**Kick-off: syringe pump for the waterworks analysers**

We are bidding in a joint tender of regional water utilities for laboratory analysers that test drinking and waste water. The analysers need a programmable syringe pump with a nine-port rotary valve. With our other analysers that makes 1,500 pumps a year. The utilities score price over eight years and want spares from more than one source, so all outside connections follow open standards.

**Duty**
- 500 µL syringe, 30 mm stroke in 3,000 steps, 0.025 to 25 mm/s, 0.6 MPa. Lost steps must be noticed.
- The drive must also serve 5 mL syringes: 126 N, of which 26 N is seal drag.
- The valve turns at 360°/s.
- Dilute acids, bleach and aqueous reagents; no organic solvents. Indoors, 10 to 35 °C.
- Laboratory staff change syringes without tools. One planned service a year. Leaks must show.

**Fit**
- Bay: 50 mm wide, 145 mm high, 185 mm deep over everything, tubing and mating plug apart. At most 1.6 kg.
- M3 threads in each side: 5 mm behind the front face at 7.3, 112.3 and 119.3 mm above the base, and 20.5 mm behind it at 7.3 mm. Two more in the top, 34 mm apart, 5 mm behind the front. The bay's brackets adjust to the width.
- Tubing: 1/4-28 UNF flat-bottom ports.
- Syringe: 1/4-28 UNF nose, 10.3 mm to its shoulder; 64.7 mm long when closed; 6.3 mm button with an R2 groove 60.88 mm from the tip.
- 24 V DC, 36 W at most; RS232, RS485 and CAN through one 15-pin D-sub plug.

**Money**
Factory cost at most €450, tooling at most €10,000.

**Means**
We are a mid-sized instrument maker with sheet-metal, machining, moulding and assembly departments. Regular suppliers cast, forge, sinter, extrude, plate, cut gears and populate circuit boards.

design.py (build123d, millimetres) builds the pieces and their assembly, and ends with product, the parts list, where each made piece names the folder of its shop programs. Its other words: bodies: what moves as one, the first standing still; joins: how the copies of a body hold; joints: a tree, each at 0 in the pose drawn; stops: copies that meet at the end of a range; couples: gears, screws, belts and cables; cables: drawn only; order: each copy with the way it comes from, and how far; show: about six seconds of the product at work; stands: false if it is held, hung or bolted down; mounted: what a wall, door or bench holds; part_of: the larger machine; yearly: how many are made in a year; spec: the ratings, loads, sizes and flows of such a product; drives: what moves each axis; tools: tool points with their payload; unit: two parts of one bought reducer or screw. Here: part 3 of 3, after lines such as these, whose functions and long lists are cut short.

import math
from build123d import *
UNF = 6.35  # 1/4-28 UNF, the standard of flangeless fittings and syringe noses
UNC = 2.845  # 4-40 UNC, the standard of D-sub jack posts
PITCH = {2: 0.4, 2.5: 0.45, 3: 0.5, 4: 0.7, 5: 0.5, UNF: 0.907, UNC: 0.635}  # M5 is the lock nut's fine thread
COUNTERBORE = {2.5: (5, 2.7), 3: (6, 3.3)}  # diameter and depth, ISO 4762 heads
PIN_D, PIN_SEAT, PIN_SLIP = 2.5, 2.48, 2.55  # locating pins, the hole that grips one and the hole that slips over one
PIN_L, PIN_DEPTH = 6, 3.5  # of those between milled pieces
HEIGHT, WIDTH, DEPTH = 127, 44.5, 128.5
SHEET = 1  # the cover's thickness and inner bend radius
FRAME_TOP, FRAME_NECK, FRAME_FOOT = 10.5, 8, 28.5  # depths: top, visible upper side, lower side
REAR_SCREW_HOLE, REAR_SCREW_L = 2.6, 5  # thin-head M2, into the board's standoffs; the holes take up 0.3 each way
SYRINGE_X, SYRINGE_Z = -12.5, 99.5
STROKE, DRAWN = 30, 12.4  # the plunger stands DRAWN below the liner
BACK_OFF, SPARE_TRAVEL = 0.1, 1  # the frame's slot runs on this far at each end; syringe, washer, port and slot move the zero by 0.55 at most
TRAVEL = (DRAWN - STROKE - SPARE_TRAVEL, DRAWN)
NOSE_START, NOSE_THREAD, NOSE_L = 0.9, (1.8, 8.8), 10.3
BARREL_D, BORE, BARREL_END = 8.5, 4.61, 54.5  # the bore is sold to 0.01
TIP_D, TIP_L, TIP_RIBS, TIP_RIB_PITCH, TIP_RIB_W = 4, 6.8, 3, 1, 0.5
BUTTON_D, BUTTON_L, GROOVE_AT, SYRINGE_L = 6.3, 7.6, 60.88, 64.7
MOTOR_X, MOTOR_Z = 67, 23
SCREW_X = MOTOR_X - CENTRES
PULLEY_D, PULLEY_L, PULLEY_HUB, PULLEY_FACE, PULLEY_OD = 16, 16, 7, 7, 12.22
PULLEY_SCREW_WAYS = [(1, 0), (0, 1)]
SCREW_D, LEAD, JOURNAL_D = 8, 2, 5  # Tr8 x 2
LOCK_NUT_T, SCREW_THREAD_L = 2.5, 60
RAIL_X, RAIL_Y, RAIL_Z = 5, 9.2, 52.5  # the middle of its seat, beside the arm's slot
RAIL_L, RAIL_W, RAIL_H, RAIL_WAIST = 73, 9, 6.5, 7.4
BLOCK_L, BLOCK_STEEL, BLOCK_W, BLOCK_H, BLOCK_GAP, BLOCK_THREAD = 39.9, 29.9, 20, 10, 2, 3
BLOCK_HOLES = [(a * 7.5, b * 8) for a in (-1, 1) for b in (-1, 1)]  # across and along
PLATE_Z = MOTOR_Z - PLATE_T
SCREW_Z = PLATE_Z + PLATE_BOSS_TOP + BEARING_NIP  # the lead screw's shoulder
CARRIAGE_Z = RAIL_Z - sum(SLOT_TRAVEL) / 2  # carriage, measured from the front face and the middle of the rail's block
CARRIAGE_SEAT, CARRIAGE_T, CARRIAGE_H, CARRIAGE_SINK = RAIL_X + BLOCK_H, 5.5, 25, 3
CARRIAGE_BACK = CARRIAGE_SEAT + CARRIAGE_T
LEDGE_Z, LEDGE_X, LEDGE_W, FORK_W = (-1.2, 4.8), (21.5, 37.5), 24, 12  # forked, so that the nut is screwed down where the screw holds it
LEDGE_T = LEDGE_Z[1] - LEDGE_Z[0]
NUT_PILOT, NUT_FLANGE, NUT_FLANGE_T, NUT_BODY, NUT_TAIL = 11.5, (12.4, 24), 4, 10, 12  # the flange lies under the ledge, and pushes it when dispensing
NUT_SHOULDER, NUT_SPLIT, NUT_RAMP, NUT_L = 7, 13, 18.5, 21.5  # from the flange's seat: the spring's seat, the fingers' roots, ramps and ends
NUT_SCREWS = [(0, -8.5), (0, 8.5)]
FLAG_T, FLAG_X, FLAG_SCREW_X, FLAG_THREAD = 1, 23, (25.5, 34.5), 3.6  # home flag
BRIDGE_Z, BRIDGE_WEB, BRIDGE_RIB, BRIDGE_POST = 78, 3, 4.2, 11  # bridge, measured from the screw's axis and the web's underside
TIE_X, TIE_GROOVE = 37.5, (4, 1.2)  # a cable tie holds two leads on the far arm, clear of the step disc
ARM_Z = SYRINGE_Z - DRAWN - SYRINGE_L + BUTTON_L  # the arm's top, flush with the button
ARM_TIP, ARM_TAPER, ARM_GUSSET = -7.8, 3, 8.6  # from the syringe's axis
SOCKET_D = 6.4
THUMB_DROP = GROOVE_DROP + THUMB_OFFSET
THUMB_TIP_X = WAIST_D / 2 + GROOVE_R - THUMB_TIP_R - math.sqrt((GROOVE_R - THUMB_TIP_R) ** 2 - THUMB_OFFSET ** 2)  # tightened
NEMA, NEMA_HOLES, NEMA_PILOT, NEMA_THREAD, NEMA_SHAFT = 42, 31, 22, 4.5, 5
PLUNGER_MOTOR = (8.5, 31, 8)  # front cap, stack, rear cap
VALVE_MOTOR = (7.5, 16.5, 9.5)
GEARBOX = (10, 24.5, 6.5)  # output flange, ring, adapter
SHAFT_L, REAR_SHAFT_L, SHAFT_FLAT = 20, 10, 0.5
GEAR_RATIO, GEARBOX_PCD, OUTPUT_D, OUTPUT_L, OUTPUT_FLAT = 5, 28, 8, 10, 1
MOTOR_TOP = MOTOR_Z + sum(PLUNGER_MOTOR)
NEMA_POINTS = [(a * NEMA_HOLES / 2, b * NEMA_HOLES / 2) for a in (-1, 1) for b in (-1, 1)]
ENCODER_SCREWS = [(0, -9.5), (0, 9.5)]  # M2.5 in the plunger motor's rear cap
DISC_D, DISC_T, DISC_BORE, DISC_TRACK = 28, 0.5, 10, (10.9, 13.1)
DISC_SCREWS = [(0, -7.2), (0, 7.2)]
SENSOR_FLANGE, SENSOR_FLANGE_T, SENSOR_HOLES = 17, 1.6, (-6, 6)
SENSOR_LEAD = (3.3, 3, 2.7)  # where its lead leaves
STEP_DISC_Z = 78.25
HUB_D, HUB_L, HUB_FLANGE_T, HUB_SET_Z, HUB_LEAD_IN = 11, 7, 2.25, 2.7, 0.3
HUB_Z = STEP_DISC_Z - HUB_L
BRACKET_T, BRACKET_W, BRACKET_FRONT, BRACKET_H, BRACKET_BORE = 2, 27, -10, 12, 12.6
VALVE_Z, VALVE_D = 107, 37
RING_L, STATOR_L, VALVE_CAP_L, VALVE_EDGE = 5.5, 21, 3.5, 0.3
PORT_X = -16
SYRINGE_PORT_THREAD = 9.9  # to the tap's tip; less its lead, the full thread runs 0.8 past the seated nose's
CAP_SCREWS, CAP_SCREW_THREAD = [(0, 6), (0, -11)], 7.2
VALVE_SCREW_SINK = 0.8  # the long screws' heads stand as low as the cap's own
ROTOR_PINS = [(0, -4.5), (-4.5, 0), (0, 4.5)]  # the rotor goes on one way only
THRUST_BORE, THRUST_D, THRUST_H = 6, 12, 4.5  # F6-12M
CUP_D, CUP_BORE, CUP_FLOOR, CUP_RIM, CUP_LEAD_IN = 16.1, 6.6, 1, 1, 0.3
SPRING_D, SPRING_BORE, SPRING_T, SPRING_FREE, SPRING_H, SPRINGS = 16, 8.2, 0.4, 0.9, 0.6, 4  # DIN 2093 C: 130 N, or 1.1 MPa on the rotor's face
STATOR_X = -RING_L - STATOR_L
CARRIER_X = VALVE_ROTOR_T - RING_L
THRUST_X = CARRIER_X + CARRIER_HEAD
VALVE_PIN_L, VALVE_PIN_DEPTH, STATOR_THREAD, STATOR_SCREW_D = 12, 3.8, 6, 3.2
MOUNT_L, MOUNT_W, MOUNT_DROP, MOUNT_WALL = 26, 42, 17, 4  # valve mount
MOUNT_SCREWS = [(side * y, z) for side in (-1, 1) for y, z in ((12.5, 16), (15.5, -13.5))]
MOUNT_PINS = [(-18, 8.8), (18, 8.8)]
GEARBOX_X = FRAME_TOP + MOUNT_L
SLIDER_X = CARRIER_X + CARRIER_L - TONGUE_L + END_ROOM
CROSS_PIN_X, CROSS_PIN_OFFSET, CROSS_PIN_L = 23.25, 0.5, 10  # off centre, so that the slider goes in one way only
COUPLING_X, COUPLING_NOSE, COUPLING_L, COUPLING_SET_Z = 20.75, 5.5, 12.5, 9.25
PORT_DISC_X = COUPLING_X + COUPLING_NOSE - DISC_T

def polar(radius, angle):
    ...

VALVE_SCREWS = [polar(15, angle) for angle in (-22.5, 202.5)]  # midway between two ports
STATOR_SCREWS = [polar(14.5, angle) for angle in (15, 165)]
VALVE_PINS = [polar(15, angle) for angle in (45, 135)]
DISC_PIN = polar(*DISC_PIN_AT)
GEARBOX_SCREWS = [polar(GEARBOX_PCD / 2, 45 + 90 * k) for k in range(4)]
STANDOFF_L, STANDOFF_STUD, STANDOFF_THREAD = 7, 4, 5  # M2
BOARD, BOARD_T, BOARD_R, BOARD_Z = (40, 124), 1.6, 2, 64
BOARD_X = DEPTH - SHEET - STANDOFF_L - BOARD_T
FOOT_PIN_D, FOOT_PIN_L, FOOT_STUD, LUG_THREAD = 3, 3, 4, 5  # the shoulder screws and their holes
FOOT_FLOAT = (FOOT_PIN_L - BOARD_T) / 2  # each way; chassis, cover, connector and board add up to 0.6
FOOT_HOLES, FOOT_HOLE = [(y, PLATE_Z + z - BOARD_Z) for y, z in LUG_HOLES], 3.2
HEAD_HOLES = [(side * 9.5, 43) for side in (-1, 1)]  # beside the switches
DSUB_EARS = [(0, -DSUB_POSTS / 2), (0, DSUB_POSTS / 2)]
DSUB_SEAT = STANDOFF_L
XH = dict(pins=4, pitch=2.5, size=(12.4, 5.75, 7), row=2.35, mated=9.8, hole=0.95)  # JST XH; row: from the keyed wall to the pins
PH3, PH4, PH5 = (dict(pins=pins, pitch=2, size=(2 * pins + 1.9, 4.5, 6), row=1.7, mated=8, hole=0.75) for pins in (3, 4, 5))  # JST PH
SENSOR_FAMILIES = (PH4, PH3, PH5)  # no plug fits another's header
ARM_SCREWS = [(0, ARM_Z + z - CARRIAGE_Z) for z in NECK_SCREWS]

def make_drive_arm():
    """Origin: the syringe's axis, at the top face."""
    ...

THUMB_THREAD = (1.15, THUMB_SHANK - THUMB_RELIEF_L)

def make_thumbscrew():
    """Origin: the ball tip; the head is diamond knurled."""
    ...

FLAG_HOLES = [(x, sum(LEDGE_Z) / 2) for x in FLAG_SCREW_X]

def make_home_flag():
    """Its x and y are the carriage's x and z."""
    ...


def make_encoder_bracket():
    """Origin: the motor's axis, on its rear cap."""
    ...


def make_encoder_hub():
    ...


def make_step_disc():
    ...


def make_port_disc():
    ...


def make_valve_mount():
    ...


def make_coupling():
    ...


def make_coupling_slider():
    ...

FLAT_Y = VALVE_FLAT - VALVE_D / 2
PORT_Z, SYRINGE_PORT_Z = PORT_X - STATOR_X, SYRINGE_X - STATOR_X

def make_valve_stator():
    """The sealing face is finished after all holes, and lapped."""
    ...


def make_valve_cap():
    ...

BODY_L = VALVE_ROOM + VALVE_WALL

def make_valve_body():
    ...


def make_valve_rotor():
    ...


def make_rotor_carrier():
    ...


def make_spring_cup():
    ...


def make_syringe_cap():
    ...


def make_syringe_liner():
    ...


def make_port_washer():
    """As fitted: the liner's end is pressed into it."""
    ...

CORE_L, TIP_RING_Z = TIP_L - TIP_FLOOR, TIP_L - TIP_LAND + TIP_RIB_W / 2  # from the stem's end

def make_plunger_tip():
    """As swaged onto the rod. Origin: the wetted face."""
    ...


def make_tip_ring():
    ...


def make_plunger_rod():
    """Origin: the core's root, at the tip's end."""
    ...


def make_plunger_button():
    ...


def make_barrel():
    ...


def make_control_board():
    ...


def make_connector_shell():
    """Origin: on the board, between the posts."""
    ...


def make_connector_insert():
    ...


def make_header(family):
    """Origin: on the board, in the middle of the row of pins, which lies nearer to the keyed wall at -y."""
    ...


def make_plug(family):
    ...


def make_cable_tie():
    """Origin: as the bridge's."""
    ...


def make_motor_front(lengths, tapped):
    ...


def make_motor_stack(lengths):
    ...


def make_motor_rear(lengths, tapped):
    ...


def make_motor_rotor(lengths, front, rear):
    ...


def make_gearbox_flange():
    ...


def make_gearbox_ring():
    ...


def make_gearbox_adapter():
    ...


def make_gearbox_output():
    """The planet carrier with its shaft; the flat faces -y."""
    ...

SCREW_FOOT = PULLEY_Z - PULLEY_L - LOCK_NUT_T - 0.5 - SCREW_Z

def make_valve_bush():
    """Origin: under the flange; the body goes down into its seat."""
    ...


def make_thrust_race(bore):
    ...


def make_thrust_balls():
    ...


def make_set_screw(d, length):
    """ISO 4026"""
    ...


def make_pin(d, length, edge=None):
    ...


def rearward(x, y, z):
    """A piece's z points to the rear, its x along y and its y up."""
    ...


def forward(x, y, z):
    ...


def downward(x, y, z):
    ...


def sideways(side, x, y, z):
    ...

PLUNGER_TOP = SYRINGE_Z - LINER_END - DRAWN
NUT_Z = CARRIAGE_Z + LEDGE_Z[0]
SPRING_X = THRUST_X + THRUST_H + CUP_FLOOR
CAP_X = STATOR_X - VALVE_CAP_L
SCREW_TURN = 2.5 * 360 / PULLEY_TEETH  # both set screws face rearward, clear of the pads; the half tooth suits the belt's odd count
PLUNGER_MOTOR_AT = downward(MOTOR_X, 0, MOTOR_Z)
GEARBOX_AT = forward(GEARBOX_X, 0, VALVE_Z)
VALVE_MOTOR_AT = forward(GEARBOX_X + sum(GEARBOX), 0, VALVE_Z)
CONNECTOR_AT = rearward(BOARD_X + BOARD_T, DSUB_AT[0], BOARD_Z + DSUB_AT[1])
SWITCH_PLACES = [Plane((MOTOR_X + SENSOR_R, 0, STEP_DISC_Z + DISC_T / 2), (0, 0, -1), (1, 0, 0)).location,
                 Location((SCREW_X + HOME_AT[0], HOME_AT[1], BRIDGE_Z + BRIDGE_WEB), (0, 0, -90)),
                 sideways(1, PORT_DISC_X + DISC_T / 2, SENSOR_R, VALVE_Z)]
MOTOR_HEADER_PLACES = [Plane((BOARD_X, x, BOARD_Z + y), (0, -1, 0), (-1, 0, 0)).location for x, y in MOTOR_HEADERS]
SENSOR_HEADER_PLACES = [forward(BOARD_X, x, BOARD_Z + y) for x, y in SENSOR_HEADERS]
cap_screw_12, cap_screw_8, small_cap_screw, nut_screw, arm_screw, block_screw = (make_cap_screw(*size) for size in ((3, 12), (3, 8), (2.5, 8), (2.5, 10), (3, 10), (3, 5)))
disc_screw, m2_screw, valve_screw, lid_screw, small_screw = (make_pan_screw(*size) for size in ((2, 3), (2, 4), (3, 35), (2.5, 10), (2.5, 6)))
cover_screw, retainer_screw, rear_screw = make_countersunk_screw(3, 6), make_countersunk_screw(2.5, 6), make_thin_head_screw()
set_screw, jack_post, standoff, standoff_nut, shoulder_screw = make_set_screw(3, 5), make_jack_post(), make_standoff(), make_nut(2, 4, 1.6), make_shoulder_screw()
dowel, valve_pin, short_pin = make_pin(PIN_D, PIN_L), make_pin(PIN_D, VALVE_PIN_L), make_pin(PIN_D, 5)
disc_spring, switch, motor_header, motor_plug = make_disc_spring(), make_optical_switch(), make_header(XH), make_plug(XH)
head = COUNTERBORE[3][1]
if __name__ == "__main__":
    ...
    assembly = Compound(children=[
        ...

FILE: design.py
        *[Location((SCREW_X + x, y, NUT_Z + LEDGE_T)) * nut_screw for x, y in NUT_SCREWS],  # Nut screw
        sideways(-1, 0, -LEDGE_W / 2 - FLAG_T, CARRIAGE_Z) * make_home_flag(),  # Home flag-1
        *[sideways(1, x, LEDGE_W / 2 + FLAG_T, CARRIAGE_Z + z) * m2_screw for x, z in FLAG_HOLES],  # Flag screw
        Location((SYRINGE_X, 0, ARM_Z)) * make_drive_arm(),  # Drive arm-1
        *[rearward(CARRIAGE_BACK - CARRIAGE_SINK, y, CARRIAGE_Z + z) * arm_screw for y, z in ARM_SCREWS],  # Arm screw
        forward(SYRINGE_X - THUMB_TIP_X, 0, ARM_Z - THUMB_DROP) * make_thumbscrew(),  # Thumbscrew-1

        PLUNGER_MOTOR_AT * make_motor_front(PLUNGER_MOTOR, True),  # Plunger motor front-1
        PLUNGER_MOTOR_AT * make_motor_stack(PLUNGER_MOTOR),  # Plunger motor stator-1
        PLUNGER_MOTOR_AT * make_motor_rear(PLUNGER_MOTOR, True),  # Plunger motor rear-1
        PLUNGER_MOTOR_AT * make_motor_rotor(PLUNGER_MOTOR, SHAFT_L, REAR_SHAFT_L),  # Plunger motor rotor-1
        *[downward(MOTOR_X + x, y, PLATE_Z) * cap_screw_8 for x, y in NEMA_POINTS],  # Motor screw
        Location((MOTOR_X, 0, MOTOR_TOP)) * make_encoder_bracket(),  # Encoder bracket-1
        *[Location((MOTOR_X + x, y, MOTOR_TOP + BRACKET_T)) * small_screw for x, y in ENCODER_SCREWS],  # Bracket screw
        Location((MOTOR_X, 0, HUB_Z)) * make_encoder_hub(),  # Encoder hub-1
        forward(MOTOR_X - NEMA_SHAFT / 2 + SHAFT_FLAT - 3, 0, HUB_Z + HUB_SET_Z) * make_set_screw(2.5, 3),  # Hub set screw-1
        Location((MOTOR_X, 0, STEP_DISC_Z)) * make_step_disc(),  # Step disc-1
        *[Location((MOTOR_X + x, y, STEP_DISC_Z + DISC_T)) * disc_screw for x, y in DISC_SCREWS],  # Step disc screw
        *[place * switch for place in SWITCH_PLACES],  # Optical switch
        *[place * Location((0, y, SENSOR_FLANGE_T)) * m2_screw for place in SWITCH_PLACES for y in SENSOR_HOLES],  # Switch screw

        rearward(FRAME_TOP, 0, VALVE_Z) * make_valve_mount(),  # Valve mount-1
        *[forward(head, y, VALVE_Z + z) * cap_screw_12 for y, z in MOUNT_SCREWS],  # Mount screw
        *[rearward(FRAME_TOP - PIN_L / 2, y, VALVE_Z + z) * dowel for y, z in MOUNT_PINS],  # Mount pin
        GEARBOX_AT * make_gearbox_flange(),  # Gearbox flange-1
        GEARBOX_AT * make_gearbox_ring(),  # Gearbox ring-1
        GEARBOX_AT * make_gearbox_adapter(),  # Gearbox adapter-1
        GEARBOX_AT * make_gearbox_output(),  # Gearbox output-1
        VALVE_MOTOR_AT * make_motor_front(VALVE_MOTOR, False),  # Valve motor front-1
        VALVE_MOTOR_AT * make_motor_stack(VALVE_MOTOR),  # Valve motor stator-1
        VALVE_MOTOR_AT * make_motor_rear(VALVE_MOTOR, False),  # Valve motor rear-1
        VALVE_MOTOR_AT * make_motor_rotor(VALVE_MOTOR, SHAFT_L, 0),  # Valve motor rotor-1
        *[forward(GEARBOX_X - MOUNT_WALL, y, VALVE_Z + z) * cap_screw_8 for y, z in GEARBOX_SCREWS],  # Gearbox screw
        rearward(COUPLING_X, 0, VALVE_Z) * make_coupling(),  # Coupling-1
        sideways(1, COUPLING_X + COUPLING_SET_Z, OUTPUT_D / 2 - OUTPUT_FLAT + 5, VALVE_Z) * set_screw,  # Coupling set screw-1
        rearward(SLIDER_X, 0, VALVE_Z) * make_coupling_slider(),  # Coupling slider-1
        Location((CROSS_PIN_X, CROSS_PIN_OFFSET, VALVE_Z - CROSS_PIN_L / 2)) * make_pin(PIN_D, CROSS_PIN_L),  # Cross pin-1
        rearward(PORT_DISC_X, 0, VALVE_Z) * make_port_disc(),  # Port disc-1
        forward(COUPLING_X + COUPLING_NOSE + PIN_L / 2, DISC_PIN[0], VALVE_Z + DISC_PIN[1]) * short_pin,  # Disc pin-1
        *[forward(PORT_DISC_X, y, VALVE_Z + z) * m2_screw for y, z in DISC_SCREWS],  # Port disc screw

        rearward(-RING_L, 0, VALVE_Z) * make_valve_body(),  # Valve body-1
        rearward(BODY_L - RING_L, 0, VALVE_Z) * make_valve_bush(),  # Valve bush-1
        *[rearward(-(RING_L + VALVE_PIN_L) / 2, y, VALVE_Z + z) * valve_pin for y, z in VALVE_PINS],  # Valve pin
        *[(forward(SPRING_X + (k + 1) * SPRING_H, 0, VALVE_Z) if k % 2 else rearward(SPRING_X + k * SPRING_H, 0, VALVE_Z)) * disc_spring for k in range(SPRINGS)],  # Disc spring
        rearward(SPRING_X - CUP_FLOOR - CUP_RIM, 0, VALVE_Z) * make_spring_cup(),  # Spring cup-1
        forward(THRUST_X + THRUST_H, 0, VALVE_Z) * make_thrust_race(THRUST_BORE + 0.2),  # Thrust housing washer-1
        rearward(THRUST_X + THRUST_H / 2, 0, VALVE_Z) * make_thrust_balls(),  # Thrust balls-1
        rearward(THRUST_X, 0, VALVE_Z) * make_thrust_race(THRUST_BORE),  # Thrust shaft washer-1
        rearward(CARRIER_X, 0, VALVE_Z) * make_rotor_carrier(),  # Rotor carrier-1
        *[forward(THRUST_X - 0.1, y, VALVE_Z + z) * short_pin for y, z in ROTOR_PINS],  # Rotor pin
        rearward(-RING_L, 0, VALVE_Z) * make_valve_rotor(),  # Valve rotor-1
        rearward(STATOR_X, 0, VALVE_Z) * make_valve_stator(),  # Valve stator-1

        *[rearward(-COUNTERBORE[2.5][1], y, VALVE_Z + z) * small_cap_screw for y, z in STATOR_SCREWS],  # Stator screw
        rearward(CAP_X, 0, VALVE_Z) * make_valve_cap(),  # Valve cap-1
        *[forward(CAP_X, y, VALVE_Z + z) * lid_screw for y, z in CAP_SCREWS],  # Valve cap screw
        *[forward(CAP_X + VALVE_SCREW_SINK, y, VALVE_Z + z) * valve_screw for y, z in VALVE_SCREWS],  # Valve screw

        Location((SYRINGE_X, 0, SYRINGE_Z)) * make_port_washer(),  # Port washer-1
        Location((SYRINGE_X, 0, SYRINGE_Z)) * make_syringe_cap(),  # Syringe cap-1
        Location((SYRINGE_X, 0, SYRINGE_Z)) * make_syringe_liner(),  # Syringe liner-1
        Location((SYRINGE_X, 0, SYRINGE_Z - BARREL_END)) * make_barrel(),  # Barrel-1
        Location((SYRINGE_X, 0, PLUNGER_TOP)) * make_plunger_tip(),  # Plunger tip-1
        Location((SYRINGE_X, 0, PLUNGER_TOP - TIP_L)) * make_plunger_rod(),  # Plunger rod-1
        Location((SYRINGE_X, 0, PLUNGER_TOP - TIP_L + TIP_RING_Z)) * make_tip_ring(),  # Tip O-ring-1
        Location((SYRINGE_X, 0, ARM_Z)) * make_plunger_button(),  # Plunger button-1

        rearward(BOARD_X, 0, BOARD_Z) * make_control_board(),  # Control board-1
        *[rearward(BOARD_X + BOARD_T, x, BOARD_Z + y) * standoff for x, y in HEAD_HOLES],  # Standoff
        *[forward(BOARD_X, x, BOARD_Z + y) * standoff_nut for x, y in HEAD_HOLES],  # Standoff nut
        *[rearward(DEPTH, x, BOARD_Z + y) * rear_screw for x, y in HEAD_HOLES],  # Rear screw
        *[rearward(BOARD_X - FOOT_FLOAT, x, BOARD_Z + y) * shoulder_screw for x, y in FOOT_HOLES],  # Board screw
        CONNECTOR_AT * make_connector_shell(),  # Connector shell-1
        CONNECTOR_AT * make_connector_insert(),  # Connector insert-1
        *[CONNECTOR_AT * Location((x, y, DSUB_SEAT + SHEET)) * jack_post for x, y in DSUB_EARS],  # Jack post
        *[place * motor_header for place in MOTOR_HEADER_PLACES],  # Motor header
        *[place * motor_plug for place in MOTOR_HEADER_PLACES],  # Motor plug
        SENSOR_HEADER_PLACES[0] * make_header(PH4),  # Sensor header-1
        SENSOR_HEADER_PLACES[0] * make_plug(PH4),  # Sensor plug-1
        SENSOR_HEADER_PLACES[1] * make_header(PH3),  # Home header-1
        SENSOR_HEADER_PLACES[1] * make_plug(PH3),  # Home plug-1
        SENSOR_HEADER_PLACES[2] * make_header(PH5),  # Port header-1
        SENSOR_HEADER_PLACES[2] * make_plug(PH5),  # Port plug-1
        Location((SCREW_X, 0, BRIDGE_Z)) * make_cable_tie(),  # Cable tie-1
    ])


# ================================================================ the product
def made(folder, material, finish, **more):
    return {"folder": folder, "material": material, "finish": finish, **more}


def unit(name, material, finish, grams, **more):
    return {"bought": name, "material": material, "finish": finish, "grams": grams, **more}


def thread(male, d, start, end, pitch=None):
    return {"male": male, "d": d, "pitch": pitch or PITCH[d], "from": list(start), "to": list(end)}


def copies(name, count, first=1):
    return [f"{name}-{k}" for k in range(first, first + count)]


def put(names, way=None, travel=None, **more):
    return {"put": [names] if isinstance(names, str) else names, **({"from": way, "travel": travel} if way else {}), **more}


def lead(d, *stations):
    return {"d": d, "finish": "black rubber", "through": [["frame", list(point), list(way)] for point, way in stations]}


def on(place, *point):
    return tuple((place * Location(point)).position)


ALUMINIUM, ANODISED = "aluminium 6061-T6", "#2e2e2e anodised"
PLUNGER_STEPPER = "NEMA 17 stepper motor 42 x 48, 1.8 deg, 1.2 A, 0.5 N m, double D shaft 5"
VALVE_STEPPER = "NEMA 17 stepper motor 42 x 33.5, 1.8 deg, 1 A, 0.26 N m, with planetary gearbox 42 mm, 5:1, D shaft 8 x 10"
SCREW_SET = "rolled lead screw Tr8 x 2 with machined end and sprung anti-backlash nut of PTFE-filled acetal, with brass inserts, greased"
GUIDE = "profile rail and carriage miniature 9, long, 73 long, 2.55 kN, stainless, light preload"
SCREW_BEARING, THRUST_BEARING = "double-row angular contact ball bearing 30/5-2Z, 5 x 14 x 7, preloaded", "stainless thrust ball bearing SF6-12M 6 x 12 x 4.5"
CONNECTOR = "D-sub plug DA-15, straight, 3 A a pin"
ABOVE, BELOW, FRONT, REAR, NEAR, FAR = [0, 0, 1], [0, 0, -1], [-1, 0, 0], [1, 0, 0], [0, -1, 0], [0, 1, 0]
PLUNGER_MOTOR_PARTS = [f"Plunger motor {part}-1" for part in ("front", "stator", "rear", "rotor")]
VALVE_MOTOR_PARTS = [f"Valve motor {part}-1" for part in ("front", "stator", "rear", "rotor")] + [f"Gearbox {part}-1" for part in ("flange", "ring", "adapter", "output")]
NUT_PARTS = ["Lead nut-1", "Nut collar-1", "Nut spring-1"]
SLIDE_PARTS = ["Guide block-1", "Carriage-1", *copies("Block screw", 4), "Home flag-1", *copies("Flag screw", 2), "Drive arm-1", *copies("Arm screw", 2)]
HEADERS, PLUGS = ([*copies(f"Motor {part}", 2), f"Sensor {part}-1", f"Home {part}-1", f"Port {part}-1"] for part in ("header", "plug"))
PULLEY_THREADS = [thread(False, 3, *((x * d / 2, y * d / 2, PULLEY_HUB / 2) for d in (NEMA_SHAFT, PULLEY_D))) for x, y in PULLEY_SCREW_WAYS]
PLUNGER_REAR_THREADS = [thread(False, 2.5, (x, y, -sum(PLUNGER_MOTOR)), (x, y, NEMA_THREAD - sum(PLUNGER_MOTOR))) for x, y in ENCODER_SCREWS]
BARREL_PARTS = ["Syringe cap-1", "Syringe liner-1", "Barrel-1"]
MOTOR_PLUGS = [on(place, 0, 0, XH["mated"]) for place in MOTOR_HEADER_PLACES]
SENSOR_PLUGS = [on(place, 0, 0, PH4["mated"]) for place in SENSOR_HEADER_PLACES]
SWITCH_LEADS = [on(place, *SENSOR_LEAD) for place in SWITCH_PLACES]
TIED_LEADS = [(SCREW_X + TIE_X, y, BRIDGE_Z + BRIDGE_WEB + z) for y, z in ((17.6, 2.4), (19, 1))]

product = {
    "name": "Programmable syringe pump with nine-port rotary valve",
    "yearly": 1500,
    "part_of": "laboratory analyser",
    "stands": False,
    "mounted": ["Frame-1"],
    "pieces": {
        "Frame": made("frame", ALUMINIUM, ANODISED),
        "Cover": made("cover", "aluminium 5052-H32", "#303030 paint"),
        "Belt guard": made("belt_guard", "stainless steel 304", "stainless steel"),
        "Motor plate": made("motor_plate", ALUMINIUM, ANODISED),
        "Bearing retainer": made("bearing_retainer", "stainless steel 304", "stainless steel"),
        "Bridge": made("bridge", ALUMINIUM, ANODISED),
        "Carriage": made("carriage", ALUMINIUM, ANODISED),
        "Drive arm": made("drive_arm", ALUMINIUM, ANODISED, threads=[thread(False, 4, (ARM_TIP, 0, -THUMB_DROP), (-SOCKET_D / 2, 0, -THUMB_DROP))]),
        "Thumbscrew": made("thumbscrew", "stainless steel 303", "stainless steel", threads=[thread(True, 4, (0, 0, THUMB_THREAD[0]), (0, 0, THUMB_THREAD[1]))]),
        "Home flag": made("home_flag", "stainless steel 304", "stainless steel"),
        "Encoder bracket": made("encoder_bracket", "aluminium 5052-H32", "aluminium"),
        "Encoder hub": made("encoder_hub", ALUMINIUM, "aluminium"),
        "Step disc": made("step_disc", "stainless steel 304", "stainless steel"),
        "Port disc": made("port_disc", "stainless steel 304", "stainless steel"),
        "Valve mount": made("valve_mount", ALUMINIUM, ANODISED),
        "Coupling": made("coupling", "aluminium 7075-T6", "aluminium"),
        "Coupling slider": made("coupling_slider", "phosphor bronze", "bronze"),
        "Valve body": made("valve_body", "stainless steel 303", "stainless steel"),
        "Valve cap": made("valve_cap", "stainless steel 303", "stainless steel"),
        "Valve stator": made("valve_stator", "PPSU", "#e3c6a8 plastic",
                             threads=[thread(False, UNF, (0, FLAT_Y, SYRINGE_PORT_Z), (0, FLAT_Y + SYRINGE_PORT_THREAD, SYRINGE_PORT_Z))]),
        "Valve rotor": made("valve_rotor", "PTFE", "white plastic"),
        "Rotor carrier": made("rotor_carrier", "stainless steel 303", "stainless steel"),
        "Spring cup": made("spring_cup", "stainless steel 303", "stainless steel"),
        "Syringe cap": made("syringe_cap", "stainless steel 303", "stainless steel", threads=[thread(True, UNF, (0, 0, -NOSE_THREAD[0]), (0, 0, -NOSE_THREAD[1]))]),
        "Syringe liner": made("syringe_liner", "PTFE", "white plastic"),
        "Plunger tip": made("plunger_tip", "PTFE", "#2a2a2a plastic", set=True),
        "Plunger rod": made("plunger_rod", "stainless steel 316", "stainless steel"),
        "Plunger button": made("plunger_button", "stainless steel 303", "stainless steel"),
        "Control board": made("control_board", "FR4", "green"),

        "Barrel": unit("precision-bore borosilicate glass tube 8.5 x 4.61 x 42", "glass", "clear", 3.7),
        "Port washer": unit("ptfe sealing washer 2 x 5.6 x 2, for flat-bottomed ports", "ptfe", "white plastic", 0.1),
        "Tip O-ring": {"bought": "ORING 2x0.6", "material": "rubber FKM", "finish": "black rubber"},  # 80 Shore A
        "Plunger motor front": unit(PLUNGER_STEPPER, "die-cast aluminium", "black paint", 28, threads=[thread(False, 3, (x, y, 0), (x, y, -NEMA_THREAD)) for x, y in NEMA_POINTS]),
        "Plunger motor stator": unit(PLUNGER_STEPPER, "laminated steel", "blackened steel", 205),
        "Plunger motor rear": unit(PLUNGER_STEPPER, "die-cast aluminium", "black paint", 27, threads=PLUNGER_REAR_THREADS),
        "Plunger motor rotor": unit(PLUNGER_STEPPER, "steel", "ground steel", 90),
        "Valve motor front": unit(VALVE_STEPPER, "die-cast aluminium", "black paint", 25),
        "Valve motor stator": unit(VALVE_STEPPER, "laminated steel", "grey steel", 112),
        "Valve motor rear": unit(VALVE_STEPPER, "die-cast aluminium", "black paint", 28),
        "Valve motor rotor": unit(VALVE_STEPPER, "steel", "ground steel", 50),
        "Gearbox flange": unit(VALVE_STEPPER, "aluminium", "aluminium", 35, threads=[thread(False, 3, (x, y, 0), (x, y, -6)) for x, y in GEARBOX_SCREWS]),
        "Gearbox ring": unit(VALVE_STEPPER, "steel", "grey steel", 75),
        "Gearbox adapter": unit(VALVE_STEPPER, "aluminium", "black paint", 20),
        "Gearbox output": unit(VALVE_STEPPER, "steel", "ground steel", 45),
        "Lead screw": unit(SCREW_SET, "stainless steel 303", "rolled steel", 20,
                           threads=[thread(True, SCREW_D, (0, 0, 0), (0, 0, SCREW_THREAD_L), LEAD), thread(True, JOURNAL_D, (0, 0, SCREW_FOOT), (0, 0, SCREW_FOOT + 5))]),
        "Lead nut": unit(SCREW_SET, "acetal (POM)", "black plastic", 2.7,
                         threads=[thread(False, SCREW_D, (0, 0, -NUT_FLANGE_T), (0, 0, NUT_SPLIT), LEAD)] + [thread(False, 2.5, (x, y, 0), (x, y, -NUT_FLANGE_T)) for x, y in NUT_SCREWS]),
        "Nut collar": unit(SCREW_SET, "acetal (POM)", "black plastic", 0.3),
        "Nut spring": unit(SCREW_SET, "stainless spring steel 301", "stainless steel", 0.4),
        "Pulley": unit("timing pulley GT2, 20 teeth, 6 mm belt, bore 5", "aluminium 6061", "aluminium", 6, threads=PULLEY_THREADS),
        "Motor pulley": unit("timing pulley GT2, 20 teeth, 6 mm belt, bore 5, one flange", "aluminium 6061", "aluminium", 5.5, threads=PULLEY_THREADS),
        "Belt": unit("timing belt round-tooth 2 mm, 6 wide, endless, 114 long, 57 teeth", "rubber", "black rubber", 0.85, flexible=True),
        "Guide rail": unit(GUIDE, "stainless steel 440C", "ground steel", 27),
        "Guide block": unit(GUIDE, "stainless steel 440C", "ground steel", 26, threads=[thread(False, 3, (x, y, BLOCK_H), (x, y, BLOCK_H - BLOCK_THREAD)) for x, y in BLOCK_HOLES]),
        "Valve bush": unit("flanged plain bush 6 x 8 x 4, flange 12, plastic", "filled pa6 with solid lubricant", "dark grey plastic", 0.2),
        "Screw bearing outer": unit(SCREW_BEARING, "bearing steel", "ground steel", 3.7),
        "Screw bearing inner": unit(SCREW_BEARING, "bearing steel", "ground steel", 1.4),
        "Thrust housing washer": unit(THRUST_BEARING, "stainless steel 440C", "ground steel", 0.8),
        "Thrust balls": unit(THRUST_BEARING, "stainless steel 440C", "bright steel", 0.6),
        "Thrust shaft washer": unit(THRUST_BEARING, "stainless steel 440C", "ground steel", 0.8),
        "Disc spring": unit("stainless disc spring DIN 2093 C, 16 x 8.2 x 0.4, 140 N", "stainless spring steel 301", "stainless steel", 0.47, flexible=True),
        "Bearing shim": unit("shim ring 5 x 7 x 2, steel", "steel", "bright steel", 0.3),
        "Optical switch": unit("two-channel slotted optical switch 3.3 V 20 mA, slot 3, with lead", "PC", "black plastic", 1.2),
        "Connector shell": unit(CONNECTOR, "steel", "tin-plated steel", 5, threads=[thread(False, UNC, (x, y, DSUB_SEAT), (x, y, DSUB_SEAT - 5.5)) for x, y in DSUB_EARS]),
        "Connector insert": unit(CONNECTOR, "PBT-GF30 V0 with brass pins", "black plastic", 3),
        "Jack post": unit("D-sub jack post 4-40 UNC x 5", "brass", "nickel", 0.7, threads=[thread(True, UNC, (0, 0, 0), (0, 0, -5))]),
        "Motor header": unit("JST XH header B4B-XH-A, 3 A", "PA6 V0 with brass pins", "white plastic", 0.5),
        "Motor plug": unit("JST XH plug XHP-4, 3 A", "PA6 V0", "white plastic", 0.4),
        **{f"{name} header": unit(f"JST PH header B{family['pins']}B-PH-K, 2 A", "PA6 V0 with brass pins", "white plastic", 0.3) for name, family in zip(("Sensor", "Home", "Port"), SENSOR_FAMILIES)},
        **{f"{name} plug": unit(f"JST PH plug PHR-{family['pins']}, 2 A", "PA6 V0", "white plastic", 0.2) for name, family in zip(("Sensor", "Home", "Port"), SENSOR_FAMILIES)},
        "Standoff": unit("male-female hexagon standoff M2 x 7 + 4, 4 across flats, brass", "brass", "brass", 0.8,
                         threads=[thread(True, 2, (0, 0, 0), (0, 0, -STANDOFF_STUD)), thread(False, 2, (0, 0, STANDOFF_L), (0, 0, STANDOFF_L - STANDOFF_THREAD))]),
        "Cable tie": unit("cable tie 2.5 x 100, nylon, 80 N", "pa66", "black plastic", 0.2, flexible=True),
        "Type label": unit("self-adhesive polyester label 35 x 20", "PET", "#d6d6d6 plastic", 0.1),
        "Serial label": unit("self-adhesive polyester label 30 x 10", "PET", "#d6d6d6 plastic", 0.04),
        "Cover screw": unit("countersunk cross-recess screw ISO 7046 M3 x 6", "steel", "blackened steel", 0.35, threads=[thread(True, 3, (0, 0, -1.5), (0, 0, -6))]),
        "Rear screw": unit("thin-head cross-recess screw M2 x 5, head 4.5 x 0.5", "steel", "blackened steel", 0.15, threads=[thread(True, 2, (0, 0, 0), (0, 0, -REAR_SCREW_L))]),
        "Retainer screw": unit("countersunk cross-recess screw ISO 7046 M2.5 x 6", "stainless steel", "stainless steel", 0.25, threads=[thread(True, 2.5, (0, 0, -1.3), (0, 0, -6))]),
        "Board screw": unit("shoulder screw 3 x 3, M2", "stainless steel", "stainless steel", 0.5, threads=[thread(True, 2, (0, 0, 0), (0, 0, -FOOT_STUD))]),
        **{name: {"bought": size, "finish": "stainless steel"} for size, names in {
            "ISO4762 M3x12": ("Plate screw", "Bridge screw", "Mount screw"),
            "ISO4762 M3x10": ("Arm screw",),
            "ISO4762 M3x8": ("Rail screw", "Motor screw", "Gearbox screw"),
            "ISO4762 M3x5": ("Block screw",),
            "ISO4762 M2.5x10": ("Nut screw",),
            "ISO4762 M2.5x8": ("Stator screw",),
            "ISO7045 M2x3": ("Step disc screw",),
            "ISO7045 M2x4": ("Flag screw", "Port disc screw", "Switch screw"),
            "ISO7045 M2.5x6": ("Bracket screw", "Guard screw"),
            "ISO7045 M2.5x10": ("Valve cap screw",),
            "ISO7045 M3x35": ("Valve screw",),
            "ISO4026 M3x5": ("Pulley set screw", "Coupling set screw"),
            "ISO4026 M2.5x3": ("Hub set screw",),
            "ISO2338 2.5x5": ("Rotor pin", "Disc pin"),
            "ISO2338 2.5x6": ("Mount pin", "Plate pin", "Bridge pin"),
            "ISO2338 2.5x10": ("Cross pin",),
            "ISO2338 2.5x12": ("Valve pin",),
            "ISO4035 M5x0.5": ("Lock nut",),
            "ISO4032 M2": ("Standoff nut",),
        }.items() for name in names},
    },
    "bodies": {
        "frame": ["Frame-1"],
        "carriage": [*SLIDE_PARTS, *NUT_PARTS, *copies("Nut screw", 2), "Thumbscrew-1", "Plunger tip-1", "Tip O-ring-1", "Plunger rod-1", "Plunger button-1"],
        "lead screw": ["Lead screw-1", "Screw bearing inner-1", "Bearing shim-1", "Pulley-1", *copies("Pulley set screw", 2), "Lock nut-1"],
        "plunger motor": ["Plunger motor rotor-1", "Motor pulley-1", *copies("Pulley set screw", 2, 3), "Encoder hub-1", "Hub set screw-1", "Step disc-1", *copies("Step disc screw", 2)],
        "valve rotor": ["Valve rotor-1", "Rotor carrier-1", *copies("Rotor pin", 3), "Thrust shaft washer-1", "Thrust balls-1", "Coupling-1", "Coupling set screw-1",
                        "Coupling slider-1", "Cross pin-1", "Port disc-1", "Disc pin-1", *copies("Port disc screw", 2), "Gearbox output-1"],
        "valve motor": ["Valve motor rotor-1"],
    },
    "joins": [
        *[[name, "Motor plate-1", "press"] for name in ["Screw bearing outer-1", *copies("Plate pin", 2)]],
        *[[name, "Frame-1", "press"] for name in copies("Bridge pin", 2)],
        *[[name, "Coupling-1", "press"] for name in ("Cross pin-1", "Disc pin-1")],
        *[[name, "Valve mount-1", "press"] for name in copies("Mount pin", 2)],
        *[[name, "Valve body-1", "press"] for name in copies("Valve pin", 2) + ["Valve bush-1"]],
        *[[name, "Rotor carrier-1", "press"] for name in copies("Rotor pin", 3)],
        ["Port washer-1", "Valve stator-1", "press"],
        *[[name, "Cover-1", "glue"] for name in ("Type label-1", "Serial label-1")],
        ["Cable tie-1", "Bridge-1", "tie"],
        ["Syringe liner-1", "Syringe cap-1", "press"],
        ["Barrel-1", "Syringe cap-1", "glue"],
        ["Plunger button-1", "Plunger rod-1", "press"],
        ["Plunger tip-1", "Plunger rod-1", "crimp"],
        *[[name, "Control board-1", "solder"] for name in ["Connector insert-1", *HEADERS]],
        # The plugs latch by their housings' ribs
        *[[plug, header, "press"] for plug, header in zip(PLUGS, HEADERS)],
    ],
    "joints": [
        {"name": "plunger", "type": "slide", "on": "frame", "moves": "carriage", "at": [RAIL_X + RAIL_H / 2, RAIL_Y, CARRIAGE_Z], "axis": ABOVE, "range": list(TRAVEL)},
        {"name": "lead screw", "type": "hinge", "on": "frame", "moves": "lead screw", "at": [SCREW_X, 0, SCREW_Z], "axis": ABOVE},
        {"name": "plunger motor", "type": "hinge", "on": "frame", "moves": "plunger motor", "at": [MOTOR_X, 0, MOTOR_Z], "axis": ABOVE},
        {"name": "valve", "type": "hinge", "on": "frame", "moves": "valve rotor", "at": [BODY_L - RING_L, 0, VALVE_Z], "axis": REAR},
        {"name": "valve motor", "type": "hinge", "on": "frame", "moves": "valve motor", "at": [GEARBOX_X + sum(GEARBOX), 0, VALVE_Z], "axis": REAR},
    ],
    "stops": [{"joint": "plunger", "at": TRAVEL[0], "between": ["Drive arm-1", "Frame-1"]}, {"joint": "plunger", "at": TRAVEL[1], "between": ["Plunger tip-1", "Syringe liner-1"]}],
    "couples": [
        {"follows": "lead screw", "drive": "plunger", "ratio": -360 / LEAD, "between": ["Lead screw-1", "Lead nut-1"], "unit": True},
        {"follows": "plunger motor", "drive": "lead screw", "ratio": 1, "between": ["Motor pulley-1", "Pulley-1"], "belt": "Belt-1"},
        {"follows": "valve motor", "drive": "valve", "ratio": GEAR_RATIO, "between": ["Valve motor rotor-1", "Gearbox output-1"], "unit": True},
    ],
    "drives": [
        # The driver's sense resistors hold the motor to 0.66 A, or 0.27 N m, whatever the firmware asks. Less 0.04 for belt, bearing and the nut's drag, and at 40% in the screw,
        # it stalls at 290 N: two thirds of what the rail's block bears. The motor gives 0.21 N m, or 210 N, up to 600 rpm, and 0.18 N m, or 175 N, at 750 rpm; the rail takes 4 N.
        # At the rating the nut's 187 mm2 of flank bear 0.8 MPa at 0.28 m/s, half of what the greased, filled acetal stands.
        {"joint": "plunger", "by": ["Plunger motor stator-1", "Plunger motor rotor-1"], "rated": 140, "peak": 200, "speed": 25},
        # half of the holding torque, times 5, at 90%
        {"joint": "valve", "by": ["Valve motor stator-1", "Valve motor rotor-1"], "rated": 0.55, "peak": 1.1, "speed": 360},
    ],
    "tools": [{"on": "Drive arm-1", "at": [SYRINGE_X, 0, ARM_Z - BUTTON_L], "payload_kg": 12.8}],  # 126 N: the 5 mL syringe at 0.6 MPa
    # Rails: 24 V, 2 A from the host on J1.1 and J1.9/10, through fuse F1 and diode D1; 470 uF take the motors' braking energy at 27 V, and D2 clamps surges.
    # 5 V, 0.3 A from converter U2; 3.3 V, 0.25 A from regulator U3.
    # Plunger motor, 1.2 A, run at 0.3 A, and at up to 0.66 A once the 5 mL syringe is entered: driver U4, header J2, first lead. Valve motor, 1 A: driver U5, header J3, second lead. Both 4 x AWG 26.
    # Step encoder, home switch and port encoder, 3.3 V, 20 mA each: inputs of controller U1, headers J4, J5 and J6 of four, three and five ways, the last three leads, AWG 28.
    # RS232, RS485 and CAN run from J1 over the TVS arrays D4, D5 and D6 to their transceivers U6, U7 and U8. R29 keeps U7 off the bus while U1 is in reset.
    # There is no brake, fan or stop button: the host cuts the 24 V, which feeds both drivers. No lead moves.
    # The shoulder screws keep the board on the chassis: all leads are plugged in with the cover off.
    "cables": [
        lead(2.6, (on(PLUNGER_MOTOR_AT, NEMA / 2 + 1, 0, PLUNGER_MOTOR[2] / 2 - sum(PLUNGER_MOTOR)), REAR), ((98, -2, 57), BELOW), ((99.5, -9, 39), BELOW), (MOTOR_PLUGS[0], REAR)),
        lead(2.6, (on(VALVE_MOTOR_AT, NEMA / 2 + 1, 0, VALVE_MOTOR[2] / 2 - sum(VALVE_MOTOR)), BELOW), ((103, 4, 62), [-0.2, 0.2, -1]), ((99.5, 9, 39), BELOW), (MOTOR_PLUGS[1], REAR)),
        lead(2, (SWITCH_LEADS[0], FAR), ((93, 9.5, 75.2), REAR), (SENSOR_PLUGS[0], REAR)),
        lead(2, (SWITCH_LEADS[1], REAR), ((50, SWITCH_LEADS[1][1], SWITCH_LEADS[1][2]), REAR), (TIED_LEADS[0], REAR), ((88, 16.5, 82), REAR), ((97, 16.5, 73), BELOW), (SENSOR_PLUGS[1], REAR)),
        lead(2, (SWITCH_LEADS[2], BELOW), ((SWITCH_LEADS[2][0], SWITCH_LEADS[2][1], 96), BELOW), ((38, 19, 87.5), REAR), ((58, 19, 82), REAR), (TIED_LEADS[1], REAR),
             ((85, 19.5, 82), REAR), ((94, 19.5, 73), BELOW), ((96, 18.5, 60), [0.3, -0.1, -1]), (SENSOR_PLUGS[2], REAR)),
    ],
    # The lock nut, the set screws and the screws in turning or sliding pieces go in with medium threadlocker.
    "order": [
        put("Frame-1"),
        put(copies("Bridge pin", 2), REAR, 25),
        put(["Guide rail-1", "Guide block-1"], REAR, 30),  # greased, and pushed against its shoulder
        put(["Rail screw-1", "Rail screw-4"], REAR, 30),
        put("Rail screw-2", REAR, 30, aside={"Guide block-1": [0, 0, TRAVEL[1]]}),
        put("Rail screw-3", REAR, 30, aside={"Guide block-1": [0, 0, TRAVEL[0]]}),
        {"group": "carriage", "steps": [put("Carriage-1"), put("Home flag-1", FAR, 10), put(copies("Flag screw", 2), FAR, 10)]},
        put("@carriage", REAR, 30),
        put(copies("Block screw", 4), REAR, 35),
        put("Drive arm-1", FRONT, 20),
        put(copies("Arm screw", 2), REAR, 20),  # tightened with the neck pressed down on the lip
        {"group": "cartridge", "steps": [
            put("Motor plate-1"),
            put(copies("Plate pin", 2), BELOW, 8),
            put(["Screw bearing outer-1", "Screw bearing inner-1"], ABOVE, 10),
            put("Bearing retainer-1", ABOVE, 8),
            put(copies("Retainer screw", 2), ABOVE, 10),  # in turn to 0.15 N m, with threadlocker: they clamp the ring with 450 N
            put(["Lead screw-1", *NUT_PARTS], ABOVE, 35),
            put("Bearing shim-1", BELOW, 25),
            put("Pulley-1", BELOW, 22),
            put("Lock nut-1", BELOW, 6),
            put("Pulley set screw-1", [*polar(1, SCREW_TURN), 0], 10),
            put("Pulley set screw-2", [*polar(1, SCREW_TURN - 90), 0], 10),
            {"group": "motor", "steps": [
                put(PLUNGER_MOTOR_PARTS),
                put("Encoder bracket-1", ABOVE, 15),
                put(copies("Bracket screw", 2), ABOVE, 15),
                put("Encoder hub-1", ABOVE, 15),
                put("Hub set screw-1", FRONT, 10),
                put("Step disc-1", ABOVE, 8),
                put(copies("Step disc screw", 2), ABOVE, 10),
                put("Optical switch-1", REAR, 12),
                put(copies("Switch screw", 2), REAR, 8),
            ]},
            put("@motor", ABOVE, 85),
            put(copies("Motor screw", 4), BELOW, 25),  # tightened once the belt is on, with a spring gauge pulling the motor back with 25 N
            put("Motor pulley-1", BELOW, 22),
            put("Pulley set screw-3", REAR, 10),
            put("Pulley set screw-4", NEAR, 10),
            put("Belt-1", in_place="wound"),  # looped round the screw's pulley, and slid onto the motor's
        ]},
        # The nut slides into the lifted carriage's fork, and the plate is lowered onto its pins.
        put("@cartridge", path=[[0, 0, 3.5], [55, 0, 0]], aside={name: [0, 0, 4] for name in SLIDE_PARTS}),
        put(copies("Plate screw", 2), BELOW, 30),
        put(copies("Nut screw", 2), ABOVE, 35),
        put("Belt guard-1", BELOW, 20),
        put(copies("Guard screw", 2), REAR, 10),
        {"group": "bridge", "steps": [
            put("Bridge-1"),
            put("Optical switch-2", ABOVE, 15),
            put(copies("Switch screw", 2, 3), ABOVE, 12),
        ]},
        put("@bridge", path=[[3.3, 0, 0], [0, 0, 55]]),
        put(copies("Bridge screw", 2), FRONT, 20),
        {"group": "valve drive", "steps": [
            put("Valve mount-1"),
            put(copies("Mount pin", 2), FRONT, 8),
            put(VALVE_MOTOR_PARTS, REAR, 20),
            put(copies("Gearbox screw", 4), FRONT, 35),
            {"group": "port encoder", "steps": [
                put("Coupling-1"),
                put("Disc pin-1", FRONT, 12),
                put("Port disc-1", FRONT, 10),
                put("Coupling slider-1", FRONT, 8),
                put("Cross pin-1", ABOVE, 15),
                put(copies("Port disc screw", 2), FRONT, 16),
            ]},
            put("@port encoder", FRONT, 25),
            put("Coupling set screw-1", FAR, 20),
            put("Optical switch-3", FAR, 14),
            put(copies("Switch screw", 2, 5), FAR, 10),
        ]},
        put("@valve drive", REAR, 85),
        put(copies("Mount screw", 4), FRONT, 20),
        put("Cable tie-1", in_place="tied"),
        {"group": "board", "steps": [
            put("Control board-1"),
            put(["Connector shell-1", "Connector insert-1"], REAR, 8),
            put(HEADERS, FRONT, 8),
            put(copies("Standoff", 2), REAR, 8),
            put(copies("Standoff nut", 2), FRONT, 6),  # with threadlocker
        ]},
        put("@board", REAR, 25),
        put(copies("Board screw", 2), REAR, 15),
        put(PLUGS, FRONT, 8),
        put("Cover-1", REAR, 130),
        put(copies("Jack post", 2), REAR, 12),
        put(copies("Rear screw", 2), REAR, 8),
        put(copies("Cover screw", 2), NEAR, 10),
        put(copies("Cover screw", 2, 3), FAR, 10),
        {"group": "plunger", "steps": [put("Plunger rod-1"), put("Plunger button-1", BELOW, 8), put("Tip O-ring-1", ABOVE, 4), put("Plunger tip-1", ABOVE, 8)]},
        put("@plunger", ABOVE, 10),
        put("Thumbscrew-1", FRONT, 10),
        {"group": "barrel", "steps": [put("Syringe cap-1"), put("Syringe liner-1", BELOW, 20), put("Barrel-1", BELOW, 10)]},
        put("@barrel", ABOVE, 28),
        {"group": "valve", "steps": [
            put("Valve body-1"),
            put("Valve bush-1", REAR, 6),
            put(copies("Valve pin", 2), REAR, 25),
            *[put(name, FRONT, 18) for name in copies("Disc spring", SPRINGS)[::-1]],
            put("Spring cup-1", FRONT, 16),
            put(["Thrust housing washer-1", "Thrust balls-1", "Thrust shaft washer-1"], FRONT, 16),
            {"group": "rotor", "steps": [put("Rotor carrier-1"), put(copies("Rotor pin", 3), FRONT, 6), put("Valve rotor-1", FRONT, 6)]},
            put("@rotor", FRONT, 30),
            put("Valve stator-1", FRONT, 8),
            put(copies("Stator screw", 2), REAR, 30),
            put("Valve cap-1", FRONT, 6),
            put(copies("Valve cap screw", 2), FRONT, 12),
            put("Port washer-1", BELOW, 16),
        ]},
        put("@valve", FRONT, 40, aside={name: [0, 0, -DRAWN + 0.4] for name in BARREL_PARTS}),
        put(copies("Valve screw", 2), FRONT, 40),
        put(["Type label-1", "Serial label-1"], NEAR, 5),
    ],
    "show": [
        {"move": {"plunger": DRAWN - BACK_OFF}, "seconds": 0.6},
        {"move": {"valve": 180}, "seconds": 0.6},
        {"move": {"plunger": DRAWN - BACK_OFF - STROKE}, "seconds": 1.6},
        {"move": {"valve": 90}, "seconds": 0.4},
        {"move": {"plunger": DRAWN - BACK_OFF}, "seconds": 1.6},
        {"move": {"valve": 0}, "seconds": 0.4},
        {"move": {"plunger": 0}, "seconds": 0.8},
    ],
    "spec": {
        "size": [None, WIDTH, HEIGHT],
        "mates": [["Valve stator-1", "1/4-28"], ["Frame-1", "M3"]],
        "grams": 1200,
        "volts": 24,
        "watts": 36,
        "loads": [{"on": "Drive arm-1", "newtons": 126, "way": BELOW, "at": [SYRINGE_X, 0, ARM_Z - BUTTON_L]}, {"in": "Barrel-1", "bar": 6}],
        "flows": [{"of": "water", "bar": 6, "in": [PORT_X, -VALVE_D / 2 + 2, VALVE_Z], "out": [SYRINGE_X, 0, PLUNGER_TOP + 2],
                   "open": {"valve": 180}, "shut": {"valve": 270}, "bore": 0.7}],
    },
}
